**Kick-off: pneumatic swing clamp, 20 mm bore**

Our customer supplies fixture parts to machine builders, who bolt them into their own workholding fixtures. It needs a small air-operated swing clamp with a long arm. The arm stands clear while a part is loaded, swings a quarter turn over it and then presses straight down. We expect to make 1,200 a year.

What it must do:
- Move 10 mm in a straight line after the swing, and press on the work 128 mm from the centre of the mounting pattern.
- Press with 66 N there at 5 bar, in the middle of the straight stroke.
- Stall on the work at every cycle, at up to 10 bar, for a million cycles.
- Clamp or release within half a second at 5 bar.
- Hold the clamped arm's direction within 1 degree either way. Loaders bump the arm, so 100 N sideways at the tip must break nothing.
- Let the builder trim the clamped direction by 10 degrees at fitting; one way is enough.

What it must fit:
- The compact-cylinder pattern for a 20 mm bore: four M5 threads on a 22 mm square in the rear face, with nothing standing out behind it.
- Two M5 air fittings, both on one side. There will be only two air lines and no electrical supply.
- The builders' own magnetic position switches, added from outside without opening the clamp.
- A space 50 mm square across the axis, the arm excepted, and 180 mm from the mounting face with the arm fully out.
- A mass of at most 450 g, since some fixtures travel.

It works among chips and coolant mist.

We are a small turning and milling shop. Our mills have three axes and no powered fourth, and the volume carries one simple bought-in tool, not a set of moulds or dies.

The designer's answer:

**What the long arm does to a small cylinder**

The bore is given, so the rod fixes the pull. A 12 mm rod leaves π/4 × (20² − 12²) = 201 mm², which gives 101 N at 5 bar and 201 N at 10 bar. The clamp stalls at every cycle, so I size for the whole 201 N at the tip, without friction: 201 N × 128 mm = 26 N m. That moment passes through arm, arm seat, rod and both rod bearings.

A 10 mm rod would pull 17% harder, but its bending stress would be about 307 MPa, against 152 MPa in the 12 mm rod. I keep 12 mm.

A sideways push of 100 N at the tip is 12.8 N m about the rod. Whatever guides the swing must take it at a radius of a few millimetres.

**Two motions from two air lines**

A separate rotary actuator would need its own air or a sequence valve, and would crowd the 50 mm space. A cam makes the swing follow the piston.

The groove can be in a sleeve with the pin on the rod, or in the rod with the pin in the body. An inside groove is hard to cut on our mills, so the rod carries it. It must stay behind the bush, or it would run through the rod seal. I put it there in a thicker section, 16 mm across and 32 mm long. In a 12 mm rod the pin would bear at a radius of about 4.5 mm instead of 6.5, with 44% more load from a sideways push.

The groove is 4 mm wide and 4.2 mm deep. It runs straight for 10 mm, then blends into a helix at 47 degrees to the axis, which gives 90 degrees in 11 mm. A 30-degree helix would need 17.7 mm before any blend and lengthen the body. At 47 degrees, 101 N gives 101 × 6.5 / tan 47° = 0.6 N m before friction. The arm has about 0.0003 kg m² of inertia. Bringing it to speed over the blend at 65 mm/s takes about 0.08 N m on average, and its weight about 0.03 N m.

**Keeping the pin alive**

The pin is the tip of an M6 x 0.75 screw and bears at radius 6.5. It is 3.95 mm across in the 4 mm groove, so its own play is 0.2 degrees each way. The helix is 0.08 mm wider, because only the straight run sets the clamped angle.

The 100 N push puts 12.8 N m / 6.5 mm = 1,970 N on the pin. Its 3.75 mm neck, 2 mm from the load, sees about 760 MPa, and the thread core where it leaves the body roughly 530 MPa. With the arm open, a push further round jams the rod on its front stop, and the 47-degree flank raises the load to 1,970 / cos 47° = 2,890 N, and the stresses to about 1,110 and 780 MPa. Both rod and screw are therefore 16MnCr5, with groove and pin case hardened.

A lug beside the clamped arm backs up the pin against pushes toward it; the other way the pin works alone. It is part of a front plate and still overlaps the arm by 2.5 mm at the outer end of the straight stroke. The arm is set 0.1 mm off it. Bearing float and pin play let the arm reach it under a hard push; a light push stays on the pin.

**Bearings far apart**

With the bush alone, 26 N m over 15 mm would press its ends with about 57 MPa. A wear band at the back of the piston makes a second support. The centres are 65 to 75 mm apart over the straight stroke, so in clamping each carries at most 25.7 N m / 65 mm = 396 N. That is 2.2 MPa on the bronze bush and 5 MPa on the acetal band. A 100 N knock on the clamped arm, held by the pin, briefly brings about 1,200 N on the bush and 1,000 N on the band.

**An arm that can be set to any angle**

A flat or key on the rod would fix the angle, and its edges would pass through the seal at assembly. I use a 1:6 self-locking cone, which also opens the seal gently. An M6 screw at 8 N m pulls with 8 / (0.2 × 0.006) = 6.7 kN. At a friction of 0.12 the cone then holds about 20 N m, above the 12.8 N m knock.

The arm is 6061-T6, 16 mm wide and 9.5 mm thick. Steel would nearly triple the inertia that the cam must turn. Bending beside the hub is about 95 MPa at 10 bar. The hub meets the clamping face in an 8 mm fillet, because the moment peaks there.

The plate's slots let it follow an arm set up to 17.8 degrees further round. In the standard position the slots' near ends bear on the screws and take the lug's load.

**Stacking 105.5 mm of body**

From the rear come cap, bumper, piston, cam, second bumper, 21 mm of travel and the rod cover. The rear port is at 13 mm, the guide screw at 58 and the front port at 79.5. Fully out, the piston's front face reaches 51.6 mm, so its seal never crosses the guide screw's hole.

Screwed end plates would need the corner threads that the builder and the front plate use. Cap and cover slide into 22 mm mouths instead, behind a circlip at the rear and a snap ring at the front. A circlip's eyes would strike the cover's 18 mm pilot.

**What our machines ask of the shapes**

- The body is sawn from its own 6063-T6 extrusion, the one tool we buy. The profile brings the port rib and three switch dovetails, which would otherwise be milled along every body. We mill the ends and rib, hone the bore, hard anodise with the threads plugged and polish the bore.
- Cap, cover and piston are turned from 6061-T6. The cover's spigot and bush seat share one chucking, to run true.
- The rod is turned and its groove milled in steps on an indexing head, in one clamping. It is then hardened, ground and chromed on the journal.
- The guide screw is turned from hexagon bar.
- The arm is milled from flat bar. The plate comes from a slice of angle, whose upright leg becomes the lug.

**Bought parts and air**

We buy the bush, seals, O-rings, wear band, slit magnet ring, polyurethane bumpers, retaining rings and screws, and later the check valve, which the rear line will pilot and which isn't in the model yet. The magnet works the builder's switches. There are no cables. Fittings, hoses, 5/2 valve and exhaust throttles belong to the host machine.

**Assembly and service**

1. Press the bush into the cover, add its seals, push it into the front and fit the snap ring.
2. Put the front bumper on the rod, screw on the piston with sealing threadlocker, then fit the piston's rings.
3. Grease bore and groove, and slide the rod in from the rear.
4. Fit the guide screw with its O-ring and threadlocker.
5. Fit the rear cap with its O-ring and bumper, then the circlip; cycle and check for leaks.
6. Turn the plate until its slots' near ends bear on the screws, and bolt it down. With the rod drawn in, lay the arm against the lug over a 0.1 mm feeler and tighten its screw; the lug takes the torque.

For new seals, shut off the air, vent both lines and, once a check valve is fitted, open its hand vent. Then unbolt the clamp from its fixture and remove the arm, guide screw, circlip and rear cap, and draw the rod out at the rear. The rod seal also needs the front plate off, and the cover's O-ring the snap ring. The cone locks itself, so the arm must be pulled or tapped off.

**Check against the brief**

- Stroke, swing and reach: met; 10 mm straight, 90 degrees, 128 mm.
- Force at 5 bar: (100.5 − 10) / (1 + 2 × 0.1 × 128 / 70) = 66 N at mid-stroke, 65 N at the outer end and 67 N at the inner. This only just reaches the target, on assumed seal drag and friction, so it isn't shown yet; to be tested. If it falls short, the bearings must sit further apart or slide more easily.
- A million cycles at 10 bar: to be tested. The hub fillet is the weak spot, at an estimated 140 MPa against roughly 150 MPa for endless pulsing load. That is too close for an estimate: the stress must be worked out with the cone drawn tight, and the arm thickened there if it is too high.
- Half a second: 21 mm / 65 mm/s = 0.32 s; to be tested with the check valve fitted. Below about 3 bar the arm may stall in its swing.
- Clamped direction: estimated 0.6 to 0.8 degrees each way with bearing float; to be tested.
- 100 N knock: to be tested, with the arm clamped and open. The steel has reserve when clamped but little when open, the pin's small contact may mark the groove, and the aluminium thread relies on the screw's tightened head. Before release, the screw's strength must be compared with the 1,110 MPa in its hardened neck and the 780 MPa in its thread core; a weaker screw calls for a thicker pin and thread.
- Trim: met, 17.8 degrees one way. Once turned, the plate relies on screw friction alone; its grip against the arm screw's 8 N m and a knock is still to be calculated.
- Mounting and ports: met; four M5 threads on a 22 mm square, the circlip 3.1 mm inside the rear face, and both M5 ports on one side.
- Switches: dovetails on three sides; switching is to be tested.
- Space: met only without the air fittings; 43.7 × 36 mm across (about 44 × 42 with the plate turned) and 161.4 mm long with the arm out. Over the port rib, 50 − 20.5 − 19 = 10.5 mm (turned, about 10) is left for them and for the taller check valve on the front port; may they stand out further?
- Mass: estimated at 400 g without the check valve; to be weighed with it.
- Chips and coolant: a wiper guards the rod; to be tested. Blackened screws may rust, so they must get a zinc-flake finish, with the guide screw's pin left bare.

One more limit stays open: the bare aluminium tip will wear on rough work. It needs a hard steel pad, unless the buyer, whom we must ask, has only smooth work. I can't accept that the clamp lets go if air is lost, because a part could fly from under the cutter. That need is missed so far: before release, a pilot-operated check valve with a hand vent must go on the front port, and the model below doesn't have it. Still to be worked out are which M5 valve fits between guide screw and front plate, how its pilot branches off the rear line, and how far it may stand out, which the buyer must say. Whether the seals hold the air until the cutter stops has to be tested.

design.py (build123d, millimetres) builds the pieces and their assembly, and ends with product, the parts list, where each made piece names the folder of its shop programs. Its other words: bodies: what moves as one, the first standing still; joins: how the copies of a body hold; joints: a tree, each at 0 in the pose drawn; flexible: thin and springy; stops: copies that meet at the end of a range; followers: pushed along until they touch; order: each copy with the way it comes from, and how far; show: about six seconds of the product at work; stands: false if it is held, hung or bolted down; mounted: what a wall, door or bench holds; pushed: stays until it is moved on; edge: stands at a table's edge; part_of: the larger machine; carries: the load of its use; yearly: how many are made in a year; spec: the ratings, loads, sizes and flows of such a product; drives: what moves each axis; tools: tool points with their payload.

FILE: design.py
"""Pneumatic swing clamp: 20 mm bore, 10 mm clamping stroke, quarter-turn swing, with a long arm and an arm guide."""

import math

from build123d import *


# Round pieces lie along their own Z. A station is a distance from the body's rear face toward the arm.

# Cylinder
BORE = 20
ROD_D = 12
CLAMP_STROKE = 10  # straight
SWING_STROKE = 11  # turning
STROKE = CLAMP_STROKE + SWING_STROKE
SWING = 90
SWING_PLAY = 1  # degrees that the helix's clearance adds
WORKING_BAR, MOST_BAR = 5, 10
SEAL_DRAG, FRICTION = 10, 0.1  # the drag of both seals in N, and the friction of the greased bush and wear band
FIT = 0.04  # play of running and locating fits, off the shaft
COATED_FIT = 0.08  # the same between anodised faces
EDGE = 0.3  # broken edges
LEAD_IN = 0.5
M5, M5_PITCH, M5_CORE = 5, 0.8, 4.2
M6, M6_PITCH, M6_CORE = 6, 1, 5
M8, M8_PITCH, M8_CORE = 8, 1.25, 6.8

# Body
BODY_L = 105.5
BODY_W = 32
HOLE_PITCH = 22  # UNITOP pattern for a 20 mm bore
CORNERS = [(x * HOLE_PITCH / 2, y * HOLE_PITCH / 2) for x, y in ((1, 1), (1, -1), (-1, -1), (-1, 1))]
RIB_R = (BODY_W - HOLE_PITCH) / 2
LIP_H, DOVETAIL_FLOOR, PORT_FACE = 15.7, 12.5, 19  # from the axis
DOVETAIL_MOUTH, DOVETAIL_ROOT = 11, 14
PORT_RIB_W, PORT_RIB_ROOT = 10.5, 14.5
PROFILE_R = 0.6
MOUNT_DEPTH = 12
MOUNT_SINK = 6
MOUTH_D = 22
CIRCLIP_GROOVE_D, CIRCLIP_GROOVE_W, CIRCLIP_GROOVE_AT = 23, 1.1, 3  # DIN 472 for a 22 mm bore
SNAP_GROOVE_D, SNAP_GROOVE_W = 22.6, 1.3  # for snap ring SB 22
FLANGE_AT = CIRCLIP_GROOVE_AT + CIRCLIP_GROOVE_W  # from each end of the body
FLANGE_D, FLANGE_T = 21.8, 2  # of cap and cover
SPIGOT_IN_BORE = BORE - COATED_FIT  # of cap and cover
MOUTH_DEPTH = FLANGE_AT + FLANGE_T
SEAL_LEAD, SEAL_LEAD_ANGLE = 0.8, 30  # where seals enter the bore
REAR_PORT_AT, GUIDE_AT, FRONT_PORT_AT = 13, 58, 79.5
PORT_SPOT_D, GUIDE_SPOT_D, SPOT_DEPTH = 9, 9.5, 0.3  # spot faces under the fittings and the guide screw
PORT_SEAT_D, PORT_SEAT_DEPTH = 7.2, 0.4  # the inner step, for a fitting's sealing ring
PORT_SINK = 5.6
PORT_THREAD, PORT_DRILLED, PORT_JET_D = 5, 7, 2  # M5 x 0.8 air port: depths and passage

# O-rings of cap and cover
ORING_ID, ORING_CORD = 17, 1.5
ORING_ROOT_D, ORING_GROOVE_W = 17.6, 2
ORING_FROM_FLANGE = 2

# Bumpers: the rear one leaves the piston's rim open to the air
BUMPER_T = 2
REAR_BUMPER, FRONT_BUMPER = (11.7, 16, BUMPER_T), (11.2, 18, BUMPER_T)  # bore, outside, thickness

# Rear cap, behind its outer face
CAP_SPIGOT_L = 5.5
CAP_BOSS_D, CAP_L = 17, 8.5
CAP_STUB_D, CAP_STUB_L = 11.8, 1.6
CAP_BARB_D, CAP_BARB_L = 12.8, 0.6  # keeps the bumper on its stub

# Piston and its rings
PISTON_AT = FLANGE_AT + CAP_L + BUMPER_T
PISTON_D, PISTON_L = 19.6, 16
BAND_AT, BAND_W, BAND_ROOT_D = 1.5, 4, 17
MAGNET_AT, MAGNET_W, MAGNET_ROOT_D, MAGNET_OD = 7, 3, 13.5, 19.4
SEAL_AT, SEAL_W, SEAL_ROOT_D = 11.7, 2.25, 14
SEAL_GROOVE_W, SEAL_STRETCH, SEAL_SQUEEZE = 2.8, 0.15, 0.3
GROOVE_PLAY = 0.1
PISTON_GROOVES = ((BAND_ROOT_D, BAND_AT, BAND_W + GROOVE_PLAY), (MAGNET_ROOT_D, MAGNET_AT, MAGNET_W + GROOVE_PLAY), (SEAL_ROOT_D, SEAL_AT, SEAL_GROOVE_W))
PISTON_SEAT_DEPTH = 4
RING_SPLIT = 1  # wear band and magnet open at a slit to go into their grooves
SPANNER_HOLE_D, SPANNER_HOLE_DEPTH, SPANNER_PITCH = 2, 3, 12.5

# Cam rod, measured from the shoulder that the piston bears on
ROD_AT = PISTON_AT + PISTON_L
JOURNAL_D, CHROME = ROD_D - 0.05, 0.01  # as ground; plated it is 11.97
SPIGOT_D, SPIGOT_L = 9, 3
RELIEF_D, RELIEF_W = 6.2, 2.5
STUD_LEAD = (M8 - RELIEF_D) / 2
STUD_L = 15
SHOULDER_R = 0.4
UNDERCUT_D, UNDERCUT_RAMP = 11.4, 0.6  # the wheel's run-out, which seats the front bumper
ROD_THREAD, ROD_DRILLED = 16, 19

# Cam: a straight-walled, greased groove in the rod's thick end, which stays behind bush and seal
CAM_D, CAM_L = 16, 32
CAM_W, CAM_DEPTH, CAM_ROOT_R = 4, 4.2, 1.5  # its rims are broken by 0.2
CAM_R = 6.5  # where the follower bears: half way up flanks that run from 5.3 to 7.6
CAM_HELIX = 47
CAM_EASE = 0.08  # the helix is this much wider: only the straight run sets the clamped angle
CAM_OVERRUN = 1
CAM_RISE = math.radians(SWING) * CAM_R
CAM_BLEND_R = (SWING_STROKE - CAM_RISE / math.tan(math.radians(CAM_HELIX))) / math.tan(math.radians(CAM_HELIX / 2))

# Rod cover, whose inner face stops the cam's shoulder
COVER_AT = ROD_AT + CAM_L + BUMPER_T + STROKE
PILOT_D, PILOT_H = 18, 3
COVER_L = BODY_L + PILOT_H - COVER_AT
COVER_FLANGE_AT = BODY_L - MOUTH_DEPTH - COVER_AT
BUSH_OD, BUSH_L, BUSH_PRESS, BUSH_EDGE = 14, 15, 0.03, 0.2
BUSH_ID = 12.04  # free; pressed into its bare seat it closes to 12.01, which leaves 0.04 on the plated rod
THROAT_D = 12.5
ROD_SEAL_OD, ROD_SEAL_W, ROD_SEAL_SQUEEZE, ROD_SEAL_CUP_W = 16, 3.5, 0.3, 1
WIPER_LIP_D, WIPER_LIP_T = 14, 1.2
ROD_SEAL_AT = COVER_L - WIPER_LIP_T - ROD_SEAL_W
SNAP_RING_W, SNAP_RING_T, SNAP_RING_GAP = 1.75, 1.2, 5  # SB 22

# Arm
ARM_AT = BODY_L + 20.5
ARM_L, ARM_H, ARM_T = 133, 16, 9.5
ARM_EDGE_R = 2
SCALLOP_R, SCALLOP_DEPTH = 12.5, 4.2
LOWER_SCALLOP_AT, UPPER_SCALLOP_AT = 91, 104
UPPER_SCALLOP = (UPPER_SCALLOP_AT, ARM_H / 2 - SCALLOP_DEPTH + SCALLOP_R)
TAPER_FROM, TAPER_TO, TAPER_H = 98, 126, 11.3
TIP_H = 12.3
ARM_BLEND_R, TIP_R = 8, 2.5
CONTACT_AT = 128  # where the tip presses on the work
ROOT_D, HUB_D, HUB_L, HUB_FILLET = 18, 17, 20, 8  # the hub is measured from the arm's outer face; its wide fillet carries the clamping moment
RUN_OUT_AT, RUN_OUT_R = 20, 2  # the clamping face's rounded edges run out before the hub

# The arm's seat: a self-locking 1:6 cone, on which the arm can be set at any angle, and which leads the rod into its seal.
# The arm screw at 8 N m (6.7 kN) draws it tight: 50 MPa on the cone, 140 MPa round the hub's mouth, and 20 N m before it slips
CONE_RATIO, CONE_MOUTH_D, CONE_PRESS = 6, 11.8, 0.02
CONE_SMALL_D = CONE_MOUTH_D - HUB_L / CONE_RATIO
DRAW_ROOM = 1.5  # between the rod's end and the washer
ROD_L = ARM_AT + ARM_T - DRAW_ROOM - ROD_AT
ROD_END_D = CONE_SMALL_D + DRAW_ROOM / CONE_RATIO + CONE_PRESS
CONE_AT = ROD_L - (JOURNAL_D - ROD_END_D) * CONE_RATIO

# Guide screw: its head seats metal to metal at 3 N m, over an O-ring in its neck
GUIDE_AF, GUIDE_HEAD_H = 8, 4.5
GUIDE_CORNERS = GUIDE_AF / math.cos(math.radians(30))
GUIDE_CROWN_D, GUIDE_CROWN_H = 7.7, 0.55
GUIDE_SEAT = PORT_FACE - SPOT_DEPTH  # from the axis to the underside of the head
GUIDE_PITCH, GUIDE_CORE, GUIDE_THREAD_L = 0.75, 5.25, 10.2  # M6 fine
GUIDE_ORING = (4.5, 1)
GUIDE_NECK_D, GUIDE_NECK_R = 4.6, 0.5
GLAND_D, GLAND_L, GLAND_LEAD = 6.2, 1.8, 0.2  # in the body
# The follower is a slightly barrelled pin, so that it bears on the flank and never on the rim; it may stand 0.5 deeper or shallower
PIN_D, PIN_BARREL_R, PIN_BARREL_L = CAM_W - 0.05, 10, 2.8
PIN_AT = GUIDE_SEAT - CAM_R
PIN_END_D = PIN_D - 2 * (PIN_BARREL_R - math.sqrt(PIN_BARREL_R**2 - PIN_BARREL_L**2 / 4))
GUIDE_CONE_L = (M6 - PIN_END_D) / 2

# Front plate with the lug that guides the arm
PLATE_W, PLATE_H, PLATE_T = 41, 36, 8
PLATE_TOP_W, PLATE_SIDE_H, PLATE_CORNER_R = 27, 12, 24
PLATE_BLEND_R = 1.5
PLATE_NOTCH_R = (PLATE_W - PLATE_TOP_W) / 2
LUG_L, LUG_W, LUG_SIDE_H = 33, 12.5, 8
LUG_BEVEL_W, LUG_GAP = 5, 0.1  # the arm is set to the lug with a feeler before its cone is drawn tight
PLATE_HOLE_D, PLATE_RECESS = 13, 3.5
SCREW_CIRCLE_R = HOLE_PITCH / math.sqrt(2)
PLATE_SCREW_ANGLES = (45, -45, -135)
# The slots' near ends bear on the screws: they clock the plate and take the lug's load. The rest lets the plate follow an arm that is set further round on its cone.
SLOT_W, SLOT_TO = 6, 16  # degrees from the screw to the far end's centre
SLOT_FROM = math.degrees((SLOT_W - M5) / 2 / SCREW_CIRCLE_R)

# Rear circlip, DIN 472
CIRCLIP_T, CIRCLIP_BACK_W, CIRCLIP_OFFSET, CIRCLIP_BLEND_R = 1, 2.5, 0.3, 1.5
CIRCLIP_EYE_D, CIRCLIP_HOLE_D, CIRCLIP_EYE_ANGLE = 4.2, 2, 23
CIRCLIP_GAP_ANGLE = -110

# Fasteners
CAP_HEAD_D, CAP_HEAD_H, CAP_KEY, CAP_KEY_DEPTH = 8.5, 5, 4, 2.75  # ISO 4762 M5
BUTTON_D, BUTTON_H, BUTTON_RIM, BUTTON_TOP_D, BUTTON_DOME_R = 10.5, 3.3, 0.5, 4.8, 5  # ISO 7380 M6
BUTTON_KEY, BUTTON_KEY_DEPTH = 4, 2.1
PLATE_SCREW_L, ARM_SCREW_L, SCREW_POINT = 20, 16, 0.6
# The washers are captive behind their screws' rolled threads; their bores are drawn clear of it
WASHER = (5.3, 10, 1)  # ISO 7089 M5: bore, outside, thickness
LOCK_WASHER, LOCK_WASHER_SPLIT = (5.1, 8.8, 1.6), 0.8  # DIN 7980 M5
ARM_WASHER = (6.4, 14, 1.6)  # DIN 6908 M6 conical spring washer, pressed flat

AXIS_H = PLATE_H / 2
ON_BASE = (Align.CENTER, Align.CENTER, Align.MIN)


def half_section(*points):
    """The sketch of a turned piece, from (diameter, z) corners."""
    with BuildSketch(Plane.XZ) as sketch:
        with BuildLine():
            Polyline([(d / 2, z) for d, z in points], close=True)
        make_face()
    return sketch.sketch


def ring_section(inner, outer, z, width):
    """The sketch of a plain ring or groove."""
    return half_section((inner, z), (outer, z), (outer, z + width), (inner, z + width))


def rims(part, d, *heights):
    """The circular edges of one diameter about Z at these heights."""
    circles = part.edges().filter_by(GeomType.CIRCLE)
    return [e for e in circles if abs(2 * e.radius - d) < 1e-4 and any((e.arc_center - Vector(0, 0, z)).length < 1e-4 for z in heights)]


def helix_at(stroke):
    """Degrees by which the groove leans from the axis at this stroke."""
    run = max(stroke - CLAMP_STROKE, 0)
    return math.degrees(math.asin(min(run / CAM_BLEND_R, math.sin(math.radians(CAM_HELIX)))))


def swing_at(stroke):
    """The cam's law: degrees that the rod has turned at this stroke."""
    helix, run = math.radians(helix_at(stroke)), max(stroke - CLAMP_STROKE, 0)
    rise = CAM_BLEND_R * (1 - math.cos(helix)) + (run - CAM_BLEND_R * math.sin(helix)) * math.tan(helix)
    return math.degrees(rise / CAM_R)


def cam_plane(stroke):
    """The plane across the groove where the follower stands at this stroke; X points away from the axis, Z along the groove."""
    return Plane(Rot(0, 0, -swing_at(stroke)) * Pos(CAM_R, 0, GUIDE_AT - ROD_AT - stroke) * Rot(180 - helix_at(stroke), 0, 0))


def cam_section(stroke, half=False):
    """The groove's section at this stroke, or one half of it; it reaches well out of the rod."""
    with BuildSketch(cam_plane(stroke)) as section:
        with Locations((CAM_D / 2 - CAM_DEPTH - CAM_R, 0)):
            RectangleRounded(CAM_DEPTH + 2 * CAM_ROOT_R, CAM_W + CAM_EASE * helix_at(stroke) / CAM_HELIX, CAM_ROOT_R, align=(Align.MIN, Align.CENTER))
        if half:
            split(bisect_by=Plane.XZ)
    return section.sketch


def body_outline():
    """The extruded section: four corner ribs, three switch dovetails, and the port rib toward +X."""
    with BuildSketch() as outline:
        Rectangle(HOLE_PITCH, 2 * LIP_H)
        Rectangle(2 * LIP_H, HOLE_PITCH)
        Rectangle(BODY_W / 2, HOLE_PITCH, align=(Align.MIN, Align.CENTER))
        with Locations(CORNERS):
            Circle(RIB_R)
        Polygon((BODY_W / 2, -PORT_RIB_ROOT / 2), (PORT_FACE, -PORT_RIB_W / 2), (PORT_FACE, PORT_RIB_W / 2), (BODY_W / 2, PORT_RIB_ROOT / 2), align=None)
        with PolarLocations(0, 3, start_angle=90, angular_range=270):
            Polygon((DOVETAIL_FLOOR, -DOVETAIL_ROOT / 2), (LIP_H, -DOVETAIL_MOUTH / 2), (LIP_H, DOVETAIL_MOUTH / 2), (DOVETAIL_FLOOR, DOVETAIL_ROOT / 2), align=None, mode=Mode.SUBTRACT)
        fillet([v for v in outline.vertices() if min(abs(v.X), abs(v.Y)) < PORT_RIB_ROOT / 2 + EDGE], PROFILE_R)
    return outline.sketch


def make_body():
    lead = SEAL_LEAD * math.tan(math.radians(SEAL_LEAD_ANGLE))
    port_face = Plane.YZ.offset(PORT_FACE)
    with BuildPart() as body:
        extrude(body_outline(), BODY_L)
        chamfer(body.edges().filter_by(Plane.XY), EDGE)
        with Locations(CORNERS):
            Hole(M5_CORE / 2)
        Hole(BORE / 2)
        for end, groove_d, groove_w in ((Plane.XY, CIRCLIP_GROOVE_D, CIRCLIP_GROOVE_W), (Plane.XY.offset(BODY_L).rotated((180, 0, 0)), SNAP_GROOVE_D, SNAP_GROOVE_W)):
            mouth = half_section((0, 0), (MOUTH_D + 2 * LEAD_IN, 0), (MOUTH_D, LEAD_IN), (MOUTH_D, MOUTH_DEPTH), (BORE + 2 * lead, MOUTH_DEPTH), (BORE, MOUTH_DEPTH + SEAL_LEAD), (0, MOUTH_DEPTH + SEAL_LEAD))
            revolve(end * mouth, Axis.Z, mode=Mode.SUBTRACT)
            revolve(end * ring_section(BORE, groove_d, FLANGE_AT - groove_w, groove_w), Axis.Z, mode=Mode.SUBTRACT)
            with Locations(end.rotated((180, 0, 0))), Locations(CORNERS):
                CounterSinkHole(M5 / 2, MOUNT_SINK / 2, MOUNT_DEPTH, 90)
        with Locations(port_face), Locations((0, REAR_PORT_AT), (0, FRONT_PORT_AT)):
            Hole(PORT_SPOT_D / 2, SPOT_DEPTH)
            Hole(PORT_SEAT_D / 2, PORT_SEAT_DEPTH)
            with Locations((0, 0, -PORT_SEAT_DEPTH)):
                CounterSinkHole(M5 / 2, PORT_SINK / 2, PORT_THREAD, 90)
            Hole(M5_CORE / 2, PORT_DRILLED)
            Hole(PORT_JET_D / 2, PORT_FACE)
        with Locations(port_face), Locations((0, GUIDE_AT)):
            CounterBoreHole(M6 / 2, GUIDE_SPOT_D / 2, SPOT_DEPTH, PORT_FACE)
            with Locations((0, 0, -SPOT_DEPTH)):
                CounterSinkHole(GLAND_D / 2, GLAND_D / 2 + GLAND_LEAD, GLAND_L, 90)
    return body.part


def make_rear_cap():
    shoulder = FLANGE_T + CAP_SPIGOT_L
    with BuildPart() as cap:
        Cylinder(FLANGE_D / 2, FLANGE_T, align=ON_BASE)
        Cylinder(SPIGOT_IN_BORE / 2, shoulder, align=ON_BASE)
        Cylinder(CAP_BOSS_D / 2, CAP_L, align=ON_BASE)
        Cylinder(CAP_STUB_D / 2, CAP_L + CAP_STUB_L, align=ON_BASE)
        revolve(ring_section(0, CAP_BARB_D, CAP_L + CAP_STUB_L - CAP_BARB_L, CAP_BARB_L), Axis.Z)
        revolve(ring_section(ORING_ROOT_D, FLANGE_D, FLANGE_T + ORING_FROM_FLANGE, ORING_GROOVE_W), Axis.Z, mode=Mode.SUBTRACT)
        chamfer(rims(cap, SPIGOT_IN_BORE, shoulder), LEAD_IN)
        chamfer(rims(cap, CAP_BARB_D, CAP_L + CAP_STUB_L), EDGE)
    return cap.part


def make_rod_cover():
    land, pilot = SPIGOT_IN_BORE, PILOT_D - COATED_FIT
    with BuildPart() as cover:
        Cylinder(land / 2, COVER_FLANGE_AT, align=ON_BASE)
        revolve(ring_section(0, FLANGE_D, COVER_FLANGE_AT, FLANGE_T), Axis.Z)
        Cylinder(pilot / 2, COVER_L, align=ON_BASE)
        revolve(ring_section(ORING_ROOT_D, FLANGE_D, COVER_FLANGE_AT - ORING_FROM_FLANGE, -ORING_GROOVE_W), Axis.Z, mode=Mode.SUBTRACT)
        with Locations((0, 0, COVER_L)):
            CounterBoreHole(THROAT_D / 2, WIPER_LIP_D / 2, WIPER_LIP_T)
        revolve(ring_section(THROAT_D, ROD_SEAL_OD, ROD_SEAL_AT, ROD_SEAL_W), Axis.Z, mode=Mode.SUBTRACT)
        Cylinder(BUSH_OD / 2, BUSH_L, align=ON_BASE, mode=Mode.SUBTRACT)
        chamfer(rims(cover, land, 0) + rims(cover, pilot, COVER_L), LEAD_IN)
        chamfer(rims(cover, BUSH_OD, 0) + rims(cover, WIPER_LIP_D, COVER_L), EDGE)
    return cover.part


def make_piston():
    with BuildPart() as piston:
        Cylinder(PISTON_D / 2, PISTON_L, align=ON_BASE)
        for root, at, width in PISTON_GROOVES:
            revolve(ring_section(root, BORE, at, width), Axis.Z, mode=Mode.SUBTRACT)
        with Locations((0, 0, PISTON_L)):
            CounterBoreHole(M8 / 2, SPIGOT_D / 2, PISTON_SEAT_DEPTH)
        chamfer(rims(piston, PISTON_D, PISTON_L) + rims(piston, SPIGOT_D, PISTON_L), LEAD_IN)
        chamfer(rims(piston, PISTON_D, 0), EDGE)
        with PolarLocations(SPANNER_PITCH / 2, 2):
            Cylinder(SPANNER_HOLE_D / 2, SPANNER_HOLE_DEPTH, align=ON_BASE, mode=Mode.SUBTRACT)
    return piston.part


def make_cam_rod():
    spigot, seat_end = SPIGOT_D - FIT, CAM_L + BUMPER_T
    first, last = -CAM_OVERRUN, STROKE + CAM_OVERRUN
    with BuildPart() as rod:
        Cylinder(CAM_D / 2, CAM_L, align=ON_BASE)
        journal = half_section((0, CAM_L), (UNDERCUT_D, CAM_L), (UNDERCUT_D, seat_end), (JOURNAL_D, seat_end + UNDERCUT_RAMP), (JOURNAL_D, CONE_AT), (ROD_END_D, ROD_L), (0, ROD_L))
        revolve(journal, Axis.Z)
        revolve(ring_section(0, spigot, 0, -SPIGOT_L), Axis.Z)
        revolve(ring_section(0, M8, 0, -STUD_L), Axis.Z)
        revolve(ring_section(RELIEF_D, spigot, -SPIGOT_L, -RELIEF_W), Axis.Z, mode=Mode.SUBTRACT)
        with Locations((0, 0, ROD_L)):
            CounterBoreHole(M6_CORE / 2, M6 / 2, ROD_THREAD, ROD_DRILLED)
        fillet(rims(rod, UNDERCUT_D, CAM_L) + rims(rod, spigot, 0), SHOULDER_R)
        chamfer(rims(rod, M8, -STUD_L), STUD_LEAD)
        chamfer(rims(rod, spigot, -SPIGOT_L) + rims(rod, CAM_D, 0, CAM_L) + rims(rod, ROD_END_D, ROD_L), EDGE)
        extrude(cam_section(first), CLAMP_STROKE - first, mode=Mode.SUBTRACT)
        loft([cam_section(k / 2) for k in range(2 * CLAMP_STROKE, 2 * last + 1)], mode=Mode.SUBTRACT)
        for stroke, way in ((first, 1), (last, -1)):
            end = cam_plane(stroke)
            revolve(cam_section(stroke, half=True), Axis(end.origin, way * end.x_dir), 180, mode=Mode.SUBTRACT)
    return rod.part


def make_guide_screw():
    with BuildPart() as screw:
        with BuildSketch():
            RegularPolygon(GUIDE_AF / 2, 6, major_radius=False)
        extrude(amount=GUIDE_HEAD_H)
        crown = half_section((GUIDE_CROWN_D, GUIDE_HEAD_H), (GUIDE_CORNERS + EDGE, GUIDE_HEAD_H - GUIDE_CROWN_H), (GUIDE_CORNERS + EDGE, GUIDE_HEAD_H))
        revolve(crown, Axis.Z, mode=Mode.SUBTRACT)
        revolve(ring_section(0, M6, 0, -GUIDE_THREAD_L), Axis.Z)
        revolve(ring_section(GUIDE_NECK_D, M6, 0, -GLAND_L), Axis.Z, mode=Mode.SUBTRACT)
        fillet(rims(screw, GUIDE_NECK_D, 0, -GLAND_L), GUIDE_NECK_R)
        chamfer(rims(screw, M6, -GUIDE_THREAD_L), GUIDE_CONE_L)
        tip = -PIN_AT - PIN_BARREL_L / 2
        with BuildSketch(Plane.XZ):
            with BuildLine():
                barrel = ThreePointArc((PIN_END_D / 2, tip + PIN_BARREL_L), (PIN_D / 2, -PIN_AT), (PIN_END_D / 2, tip))
                Polyline(barrel @ 1, (0, tip), (0, -GUIDE_THREAD_L), (PIN_END_D / 2, -GUIDE_THREAD_L), barrel @ 0)
            make_face()
        revolve(axis=Axis.Z)
        chamfer(rims(screw, PIN_END_D, tip), EDGE)
    return screw.part


def plate_outline():
    """Four flats joined by arcs; beside the lug the corner is cut away."""
    top, side = (PLATE_TOP_W / 2, PLATE_H / 2), (PLATE_W / 2, PLATE_SIDE_H / 2)
    with BuildSketch() as outline:
        with BuildLine():
            Line((-top[0], top[1]), top)
            RadiusArc(top, side, PLATE_CORNER_R)
            Line(side, (side[0], -side[1]))
            RadiusArc((side[0], -side[1]), (top[0], -top[1]), PLATE_CORNER_R)
            Line((top[0], -top[1]), (-top[0], -top[1]))
            RadiusArc((-top[0], -top[1]), (-side[0], -side[1]), PLATE_CORNER_R)
            Line((-side[0], -side[1]), (-side[0], side[1]))
            notch = CenterArc((-side[0], side[1] + PLATE_NOTCH_R), PLATE_NOTCH_R, -90, 90)
            Line(notch @ 1, (-top[0], top[1]))
        make_face()
        fillet([v for v in outline.vertices() if v.X > 0 or v.Y < side[1] + EDGE], PLATE_BLEND_R)
    return outline.sketch


def lug_outline():
    """The lug's section: its underside lies along the arm's flank, and is bevelled toward the rod."""
    far, top, under = -PLATE_TOP_W / 2, PLATE_H / 2, ARM_H / 2 + LUG_GAP
    near = far + LUG_W
    with BuildSketch() as outline:
        Polygon((far, under), (near - LUG_BEVEL_W, under), (near, top - LUG_SIDE_H), (near, top), (far, top), align=None)
    return outline.sketch


def make_front_plate():
    with BuildPart() as plate:
        extrude(plate_outline(), PLATE_T, dir=(0, 0, 1))
        extrude(Plane.XY.offset(PLATE_T) * lug_outline(), LUG_L - PLATE_T, dir=(0, 0, 1))
        chamfer(plate.faces().sort_by(Axis.Z)[0].edges(), LEAD_IN)
        chamfer(plate.faces().sort_by(Axis.Z)[-1].edges(), EDGE)
        with Locations(Plane.XY.rotated((180, 0, 0))):
            CounterBoreHole(PLATE_HOLE_D / 2, PILOT_D / 2, PLATE_RECESS, PLATE_T)
        chamfer(rims(plate, PILOT_D, 0) + rims(plate, PLATE_HOLE_D, PLATE_RECESS), LEAD_IN)
        with BuildSketch():
            for angle in PLATE_SCREW_ANGLES:
                with BuildLine(mode=Mode.PRIVATE):
                    centre_line = CenterArc((0, 0), SCREW_CIRCLE_R, angle - SLOT_TO, SLOT_TO - SLOT_FROM)
                SlotArc(centre_line, SLOT_W)
        extrude(amount=PLATE_T, mode=Mode.SUBTRACT)
    return plate.part


def arm_outline():
    """The arm along +X from the rod: a round root, the lower scallop and the tapered tip."""
    top = ARM_H / 2
    with BuildSketch() as outline:
        Polygon((0, -top), (TAPER_FROM, -top), (TAPER_TO, top - TAPER_H), (ARM_L, top - TIP_H), (ARM_L, top), (0, top), align=None)
        Circle(ROOT_D / 2)
        fillet([v for v in outline.vertices() if 0 < v.X < top], ARM_BLEND_R)
        with Locations((LOWER_SCALLOP_AT, SCALLOP_DEPTH - top - SCALLOP_R)):
            Circle(SCALLOP_R, mode=Mode.SUBTRACT)
        fillet(outline.vertices().group_by(Axis.X)[-1], TIP_R)
        fillet([v for v in outline.vertices() if v.Y < 0 and ROOT_D < v.X < TAPER_TO + EDGE], ARM_BLEND_R)
    return outline.sketch


def make_arm():
    with BuildPart() as arm:
        extrude(arm_outline(), ARM_T, dir=(0, 0, 1))
        faces = arm.faces().sort_by(Axis.Z)
        fillet(faces[0].edges() + faces[-1].edges(), ARM_EDGE_R)
        root = split(arm_outline(), Plane.YZ.offset(RUN_OUT_AT), Keep.BOTTOM, mode=Mode.PRIVATE)
        extrude(Plane.XY.offset(ARM_T / 2) * root, HUB_L - ARM_T / 2, dir=(0, 0, 1))
        with BuildSketch(Plane.XZ):
            with Locations((HUB_D / 2, ARM_T)):
                RectangleRounded(2 * RUN_OUT_AT, HUB_L, HUB_FILLET, align=Align.MIN)
        revolve(axis=Axis.Z, mode=Mode.SUBTRACT)
        with BuildSketch(Plane.XZ):
            with Locations((0, ARM_T - ARM_EDGE_R)):
                Rectangle(RUN_OUT_R + ARM_EDGE_R, ARM_EDGE_R, align=Align.MIN)
            with Locations((RUN_OUT_R + ARM_EDGE_R, ARM_T - ARM_EDGE_R)):
                Circle(ARM_EDGE_R, mode=Mode.SUBTRACT)
        rounding = revolve(axis=Axis.Z, mode=Mode.PRIVATE)
        with Locations([(RUN_OUT_AT, side * (ARM_H / 2 + RUN_OUT_R)) for side in (1, -1)]):
            add(rounding, mode=Mode.SUBTRACT)
        with Locations(UPPER_SCALLOP):
            Hole(SCALLOP_R)
        Cone(CONE_SMALL_D / 2, CONE_MOUTH_D / 2, HUB_L, align=ON_BASE, mode=Mode.SUBTRACT)
        chamfer(rims(arm, CONE_MOUTH_D, HUB_L) + rims(arm, HUB_D, HUB_L) + rims(arm, CONE_SMALL_D, 0), EDGE)
    return arm.part


def make_circlip():
    outer = CIRCLIP_GROOVE_D / 2
    eyes = outer - CIRCLIP_EYE_D / 2
    with BuildPart() as circlip:
        with BuildSketch() as sketch:
            Circle(outer)
            with Locations((CIRCLIP_OFFSET, 0)):
                Circle(outer - CIRCLIP_BACK_W + CIRCLIP_OFFSET, mode=Mode.SUBTRACT)
            gap = CIRCLIP_GROOVE_D * math.tan(math.radians(CIRCLIP_EYE_ANGLE))
            Polygon((0, 0), (CIRCLIP_GROOVE_D, -gap), (CIRCLIP_GROOVE_D, gap), align=None, mode=Mode.SUBTRACT)
            with PolarLocations(eyes - EDGE, 2, -CIRCLIP_EYE_ANGLE, 4 * CIRCLIP_EYE_ANGLE):
                Circle(CIRCLIP_EYE_D / 2)
                Circle(CIRCLIP_HOLE_D / 2, mode=Mode.SUBTRACT)
            fillet([v for v in sketch.vertices() if math.hypot(v.X, v.Y) < outer - CIRCLIP_HOLE_D and abs(v.Y) > CIRCLIP_EYE_D], CIRCLIP_BLEND_R)
        extrude(amount=CIRCLIP_T)
    return circlip.part


def make_ring(inner, outer, thickness, split=0):
    """A bought washer, bumper or ring, whole or split."""
    with BuildPart() as ring:
        revolve(ring_section(inner, outer, 0, thickness), Axis.Z)
        if split:
            Box(outer, split, thickness, align=(Align.MIN, Align.CENTER, Align.MIN), mode=Mode.SUBTRACT)
    return ring.part


def make_rod_bush():
    with BuildPart() as bush:
        revolve(ring_section(BUSH_ID, BUSH_OD + BUSH_PRESS, 0, BUSH_L), Axis.Z)
        chamfer(bush.edges().filter_by(GeomType.CIRCLE), BUSH_EDGE)
    return bush.part


def make_o_ring(bore, cord):
    with BuildPart() as ring:
        Torus((bore + cord) / 2, cord / 2)
    return ring.part


def make_piston_seal():
    height = (BORE - SEAL_ROOT_D) / 2 + SEAL_STRETCH + SEAL_SQUEEZE
    with BuildPart() as seal:
        with BuildSketch(Plane.XZ):
            with Locations(((SEAL_ROOT_D + height) / 2 - SEAL_STRETCH, 0)):
                SlotOverall(height, SEAL_W)
        revolve(axis=Axis.Z)
    return seal.part


def make_rod_seal():
    """A U-cup that opens toward the air, with a wiper lip on its heel."""
    lip, heel, top = ROD_D - 2 * ROD_SEAL_SQUEEZE, ROD_SEAL_W - GROOVE_PLAY, ROD_SEAL_W + WIPER_LIP_T
    middle = (ROD_D + ROD_SEAL_OD) / 2
    cup = ((lip, EDGE), (middle - ROD_SEAL_CUP_W, 0), (middle, heel / 2), (middle + ROD_SEAL_CUP_W, 0), (ROD_SEAL_OD + ROD_SEAL_SQUEEZE, EDGE), (ROD_SEAL_OD, heel))
    wiper = ((WIPER_LIP_D - EDGE, heel), (THROAT_D, top), (lip, top), (ROD_D, heel))
    with BuildPart() as seal:
        revolve(half_section(*cup, *wiper), Axis.Z)
    return seal.part


def make_plate_screw():
    with BuildPart() as screw:
        Cylinder(CAP_HEAD_D / 2, CAP_HEAD_H, align=ON_BASE)
        revolve(ring_section(0, M5, 0, -PLATE_SCREW_L), Axis.Z)
        chamfer(rims(screw, CAP_HEAD_D, CAP_HEAD_H), LEAD_IN)
        chamfer(rims(screw, M5, -PLATE_SCREW_L), SCREW_POINT)
        with BuildSketch(Plane.XY.offset(CAP_HEAD_H)):
            RegularPolygon(CAP_KEY / 2, 6, major_radius=False)
        extrude(amount=-CAP_KEY_DEPTH, mode=Mode.SUBTRACT)
    return screw.part


def make_arm_screw():
    with BuildPart() as screw:
        with BuildSketch(Plane.XZ):
            with BuildLine():
                dome = RadiusArc((BUTTON_TOP_D / 2, BUTTON_H), (BUTTON_D / 2, BUTTON_RIM), BUTTON_DOME_R)
                Polyline(dome @ 1, (BUTTON_D / 2, 0), (0, 0), (0, BUTTON_H), dome @ 0)
            make_face()
        revolve(axis=Axis.Z)
        revolve(ring_section(0, M6, 0, -ARM_SCREW_L), Axis.Z)
        chamfer(rims(screw, M6, -ARM_SCREW_L), SCREW_POINT)
        with BuildSketch(Plane.XY.offset(BUTTON_H)):
            RegularPolygon(BUTTON_KEY / 2, 6, major_radius=False)
        extrude(amount=-BUTTON_KEY_DEPTH, mode=Mode.SUBTRACT)
    return screw.part


def station(distance, turn=0):
    """A place on the cylinder's axis: X toward the ports, Y up, Z toward the arm."""
    return Plane((-distance, 0, AXIS_H), x_dir=(0, -1, 0), z_dir=(-1, 0, 0)).location * Rot(0, 0, turn)


def on_port_side(distance, radius):
    """A place on the port rib, with Z pointing outward."""
    return station(distance) * Plane.YZ.offset(radius).location


def under_plate_screws(height):
    """The three places of the plate's screws, this far off the plate."""
    return [station(BODY_L + PLATE_T + height, angle) * Pos(SCREW_CIRCLE_R, 0, 0) for angle in PLATE_SCREW_ANGLES]


if __name__ == "__main__":
    o_ring, plate_screw = make_o_ring(ORING_ID, ORING_CORD), make_plate_screw()
    washer, lock_washer = make_ring(*WASHER), make_ring(*LOCK_WASHER, LOCK_WASHER_SPLIT)
    assembly = Compound(children=[
        station(0) * make_body(),  # Body-1
        station(FLANGE_AT) * make_rear_cap(),  # Rear cap-1
        station(FLANGE_AT - CIRCLIP_T, CIRCLIP_GAP_ANGLE) * make_circlip(),  # Circlip-1
        station(MOUTH_DEPTH + ORING_FROM_FLANGE + ORING_GROOVE_W / 2) * o_ring,  # O-ring-1
        station(FLANGE_AT + CAP_L) * make_ring(*REAR_BUMPER),  # Rear bumper-1
        station(COVER_AT) * make_rod_cover(),  # Rod cover-1
        station(BODY_L - MOUTH_DEPTH - ORING_FROM_FLANGE - ORING_GROOVE_W / 2) * o_ring,  # O-ring-2
        station(COVER_AT) * make_rod_bush(),  # Rod bush-1
        station(COVER_AT + ROD_SEAL_AT) * make_rod_seal(),  # Rod seal-1
        station(BODY_L - FLANGE_AT) * make_ring(SNAP_GROOVE_D - 2 * SNAP_RING_W, SNAP_GROOVE_D, SNAP_RING_T, SNAP_RING_GAP),  # Snap ring-1
        on_port_side(GUIDE_AT, GUIDE_SEAT - GLAND_L / 2) * make_o_ring(*GUIDE_ORING),  # Guide O-ring-1
        on_port_side(GUIDE_AT, GUIDE_SEAT) * make_guide_screw(),  # Guide screw-1
        station(ROD_AT) * make_cam_rod(),  # Cam rod-1
        station(ROD_AT + CAM_L) * make_ring(*FRONT_BUMPER),  # Front bumper-1
        station(PISTON_AT) * make_piston(),  # Piston-1
        station(PISTON_AT + BAND_AT + GROOVE_PLAY / 2) * make_ring(BAND_ROOT_D, BORE - COATED_FIT, BAND_W, RING_SPLIT),  # Wear band-1
        station(PISTON_AT + MAGNET_AT + GROOVE_PLAY / 2) * make_ring(MAGNET_ROOT_D, MAGNET_OD, MAGNET_W, RING_SPLIT),  # Magnet ring-1
        station(PISTON_AT + SEAL_AT + SEAL_GROOVE_W / 2) * make_piston_seal(),  # Piston seal-1
        station(BODY_L) * make_front_plate(),  # Front plate-1
        *[place * washer for place in under_plate_screws(0)],  # Washer
        *[place * lock_washer for place in under_plate_screws(WASHER[2])],  # Lock washer
        *[place * plate_screw for place in under_plate_screws(WASHER[2] + LOCK_WASHER[2])],  # Plate screw
        station(ARM_AT + ARM_T) * Rot(0, 180, 0) * make_arm(),  # Arm-1
        station(ARM_AT + ARM_T) * make_ring(*ARM_WASHER),  # Arm washer-1
        station(ARM_AT + ARM_T + ARM_WASHER[2]) * make_arm_screw(),  # Arm screw-1
    ])

PULL = WORKING_BAR / 10 * math.pi / 4 * (BORE**2 - ROD_D**2)  # N
MOST_PULL = PULL * MOST_BAR / WORKING_BAR
BEARING_SPAN = COVER_AT + BUSH_L / 2 - (PISTON_AT + BAND_AT + BAND_W / 2 + CLAMP_STROKE / 2)
CLAMP_FORCE = (PULL - SEAL_DRAG) / (1 + 2 * FRICTION * CONTACT_AT / BEARING_SPAN)  # N that reach the work
CONTACT = [-ARM_AT, CONTACT_AT, AXIS_H + (ARM_H - TIP_H) / 2]
FORWARD, BACK, PORT_SIDE, FAR_SIDE = [-1, 0, 0], [1, 0, 0], [0, -1, 0], [0, 1, 0]
PLATE_SCREWS = range(1, len(PLATE_SCREW_ANGLES) + 1)
CAPTIVE_SCREW = "socket cap screw M5x20 with captive lock washer and plain washer"
CAPTIVE_ARM_SCREW = "button head socket screw M6x16 with captive conical spring washer"


def thread(male, d, pitch, start, end):
    return {"male": male, "d": d, "pitch": pitch, "from": start, "to": end}


product = {
    "name": "Pneumatic swing clamp, 20 mm bore",
    "yearly": 1200,
    "part_of": "workholding fixture",
    "stands": False,
    "mounted": ["Body-1"],
    "edge": [-1, 0, BODY_L + PLATE_T],
    "pieces": {
        "Body": {"folder": "body", "material": "aluminium 6063-T6", "finish": "anodised aluminium",
                 "threads": [thread(False, M6, GUIDE_PITCH, [GUIDE_SEAT - GLAND_L, 0, GUIDE_AT], [BORE / 2, 0, GUIDE_AT])]},
        "Rear cap": {"folder": "rear_cap", "material": "aluminium 6061-T6", "finish": "grey anodised aluminium"},
        "Rod cover": {"folder": "rod_cover", "material": "aluminium 6061-T6", "finish": "anodised aluminium"},
        "Piston": {"folder": "piston", "material": "aluminium 6061-T6", "finish": "aluminium",
                   "threads": [thread(False, M8, M8_PITCH, [0, 0, PISTON_L - PISTON_SEAT_DEPTH], [0, 0, 0])]},
        "Cam rod": {"folder": "cam_rod", "material": "case-hardening steel 16MnCr5", "finish": "chrome",
                    "threads": [thread(True, M8, M8_PITCH, [0, 0, -SPIGOT_L - RELIEF_W], [0, 0, -STUD_L])]},
        "Guide screw": {"folder": "guide_screw", "material": "case-hardening steel 16MnCr5", "finish": "blackened steel",
                        "threads": [thread(True, M6, GUIDE_PITCH, [0, 0, -GLAND_L], [0, 0, -GUIDE_THREAD_L])]},
        "Front plate": {"folder": "front_plate", "material": "aluminium 6061-T6", "finish": "aluminium"},
        "Arm": {"folder": "arm", "material": "aluminium 6061-T6", "finish": "aluminium"},
        "Circlip": {"bought": "circlip DIN 472 22x1", "material": "spring steel", "finish": "blackened steel", "flexible": True},
        "Snap ring": {"bought": "snap ring SB 22 for bores", "material": "spring steel", "finish": "blackened steel", "flexible": True},
        "O-ring": {"bought": "ORING 17x1.5", "material": "rubber NBR"},
        "Rear bumper": {"bought": "polyurethane bumper washer 12x16x2", "material": "TPU", "finish": "black rubber"},
        "Front bumper": {"bought": "polyurethane bumper washer 11x18x2", "material": "TPU", "finish": "black rubber"},
        "Rod bush": {"bought": "wrapped bronze bush ISO 3547 12x14x15", "material": "phosphor bronze", "finish": "bronze"},
        "Rod seal": {"bought": "rod seal with wiper 12x16x3.5, polyurethane", "material": "TPU", "finish": "black rubber"},
        "Piston seal": {"bought": "piston seal 20x14x2.25 NBR", "material": "rubber NBR", "finish": "black rubber"},
        "Wear band": {"bought": "split guide ring 20x17x4", "material": "acetal (POM)", "finish": "white plastic", "flexible": True},
        "Magnet ring": {"bought": "slit NBR-bonded ferrite magnet ring for a 20 mm piston", "material": "rubber NBR", "finish": "dark grey plastic", "grams": 1.6},
        "Guide O-ring": {"bought": "ORING 4.5x1", "material": "rubber NBR"},
        "Washer": {"bought": CAPTIVE_SCREW, "material": "steel C45", "finish": "blackened steel"},
        "Lock washer": {"bought": CAPTIVE_SCREW, "material": "spring steel", "finish": "blackened steel"},
        "Plate screw": {"bought": CAPTIVE_SCREW, "material": "bolt steel 23MnB4", "finish": "blackened steel",
                        "threads": [thread(True, M5, M5_PITCH, [0, 0, -WASHER[2] - LOCK_WASHER[2]], [0, 0, -PLATE_SCREW_L])]},
        "Arm washer": {"bought": CAPTIVE_ARM_SCREW, "material": "spring steel", "finish": "blackened steel"},
        "Arm screw": {"bought": CAPTIVE_ARM_SCREW, "material": "bolt steel 23MnB4", "finish": "blackened steel",
                      "threads": [thread(True, M6, M6_PITCH, [0, 0, -ARM_WASHER[2]], [0, 0, -ARM_SCREW_L])]},
    },
    "bodies": {
        "cylinder": ["Body-1"],
        "rings": ["Piston seal-1", "Wear band-1"],
        "rod": ["Cam rod-1", "Piston-1", "Magnet ring-1", "Front bumper-1", "Arm-1", "Arm washer-1", "Arm screw-1"],
    },
    "joins": [
        ["Rod bush-1", "Rod cover-1", "press"],
        ["Rear bumper-1", "Rear cap-1", "press"],  # stretched over the barb
        ["Front bumper-1", "Cam rod-1", "press"],  # stretched into the rod's undercut
        ["Arm-1", "Cam rod-1", "press"],  # the cone, drawn tight by the arm screw
        ["Piston-1", "Cam rod-1", "glue"],  # sealing threadlocker
        ["Guide screw-1", "Body-1", "glue"],  # medium threadlocker, which a spanner undoes
        ["Magnet ring-1", "Piston-1", "snap"],
        ["Circlip-1", "Body-1", "snap"],
        ["Snap ring-1", "Body-1", "snap"],
    ],
    "joints": [
        {"name": "stroke", "type": "slide", "on": "cylinder", "moves": "rings", "at": [-GUIDE_AT, 0, AXIS_H], "axis": FORWARD, "range": [0, STROKE]},
        {"name": "swing", "type": "hinge", "on": "rings", "moves": "rod", "at": [-GUIDE_AT, 0, AXIS_H], "axis": FORWARD, "range": [0, SWING + SWING_PLAY]},
    ],
    # The follower holds the arm's angle; a knock of 100 N across the tip puts 530 MPa on its thread's hardened core. Over the straight stroke the lug takes what pushes toward it.
    "followers": [{"joint": "swing", "between": ["Cam rod-1", "Guide screw-1"], "pushed": True}],
    "stops": [
        {"joint": "stroke", "at": 0, "between": ["Piston-1", "Rear bumper-1"]},
        {"joint": "stroke", "at": STROKE, "between": ["Front bumper-1", "Rod cover-1"]},
    ],
    # Supply: filtered air up to 10 bar from the host's 5/2 valve, with exhaust throttles; this long arm wants 3 bar to swing briskly.
    # The front port clamps and the rear port releases; nothing is electric.
    # Stalled on the work at 10 bar, the whole pull at the tip is 26 N m, which arm, cone, rod, bush and wear band bear at every stroke.
    "drives": [{"joint": "stroke", "by": ["Body-1", "Piston seal-1"], "rated": round(PULL), "peak": round(MOST_PULL), "speed": 65}],
    "tools": [{"on": "Arm-1", "at": CONTACT, "payload_kg": round(CLAMP_FORCE / 9.81, 1)}],  # the clamping force along the rod, not a weight that the tip carries
    "carries": [{"on": ["Arm-1"], "newtons": round(MOST_PULL), "way": FORWARD}],
    "order": [
        {"put": ["Body-1"]},
        {"group": "cover", "steps": [
            {"put": ["Rod cover-1"]},
            {"put": ["Rod bush-1"], "from": BACK, "travel": 20},
            {"put": ["Rod seal-1"], "from": FORWARD, "travel": 8},
            {"put": ["O-ring-2"], "from": BACK, "travel": 15},
        ]},
        {"put": ["@cover"], "from": FORWARD, "travel": 25},
        {"put": ["Snap ring-1"], "from": FORWARD, "travel": 10},
        {"group": "rod", "steps": [
            {"put": ["Cam rod-1"]},
            {"put": ["Front bumper-1"], "from": FORWARD, "travel": 75},
            {"put": ["Piston-1"], "from": BACK, "travel": 20},
            {"put": ["Piston seal-1"], "from": BACK, "travel": 20},
            {"put": ["Magnet ring-1"], "from": BACK, "travel": 15},
            {"put": ["Wear band-1"], "from": BACK, "travel": 10},
        ]},
        {"put": ["@rod"], "from": BACK, "travel": 140},
        {"group": "guide", "steps": [
            {"put": ["Guide screw-1"]},
            {"put": ["Guide O-ring-1"], "from": FAR_SIDE, "travel": 15},
        ]},
        {"put": ["@guide"], "from": PORT_SIDE, "travel": 20},
        {"group": "cap", "steps": [
            {"put": ["Rear cap-1"]},
            {"put": ["O-ring-1"], "from": FORWARD, "travel": 10},
            {"put": ["Rear bumper-1"], "from": FORWARD, "travel": 5},
        ]},
        {"put": ["@cap"], "from": BACK, "travel": 20},
        {"put": ["Circlip-1"], "from": BACK, "travel": 10},
        {"put": ["Front plate-1"], "from": FORWARD, "travel": 35},
        *[{"put": [f"Plate screw-{k}", f"Lock washer-{k}", f"Washer-{k}"], "from": FORWARD, "travel": 45} for k in PLATE_SCREWS],
        {"put": ["Arm-1"], "from": FORWARD, "travel": 25},
        {"put": ["Arm screw-1", "Arm washer-1"], "from": FORWARD, "travel": 25},  # the lug, over a feeler, takes the tightening torque
    ],
    "show": [
        {"move": {"stroke": CLAMP_STROKE}, "seconds": 0.7},
        {"move": {"stroke": STROKE}, "seconds": 2.6, "steady": True},
        {"move": {"stroke": CLAMP_STROKE}, "seconds": 2.6, "steady": True},
        {"move": {"stroke": 0}, "seconds": 0.9},
    ],
    "spec": {
        "grams": 400,
        "mates": [["Body-1", "M5"], ["Body-1", f"holes {HOLE_PITCH}"]],
        "work": [{"drive": "stroke", "by": "fluid", "out": "stroke", "travel": STROKE, "newtons": round(CLAMP_FORCE), "rated": round(PULL)}],
        "loads": [{"in": "Body-1", "bar": MOST_BAR}, {"on": "Arm-1", "newtons": round(MOST_PULL), "way": FORWARD, "at": CONTACT}],
        "flows": [
            {"of": "air", "bar": MOST_BAR, "in": [-REAR_PORT_AT, 2 - PORT_FACE, AXIS_H], "out": [BUMPER_T / 2 - PISTON_AT, (BORE + REAR_BUMPER[1]) / 4, AXIS_H], "bore": 1},
            {"of": "air", "bar": MOST_BAR, "in": [-FRONT_PORT_AT, 2 - PORT_FACE, AXIS_H], "out": [-ROD_AT - BUMPER_T, 0, AXIS_H + (BORE + CAM_D) / 4], "bore": 1},
        ],
    },
}
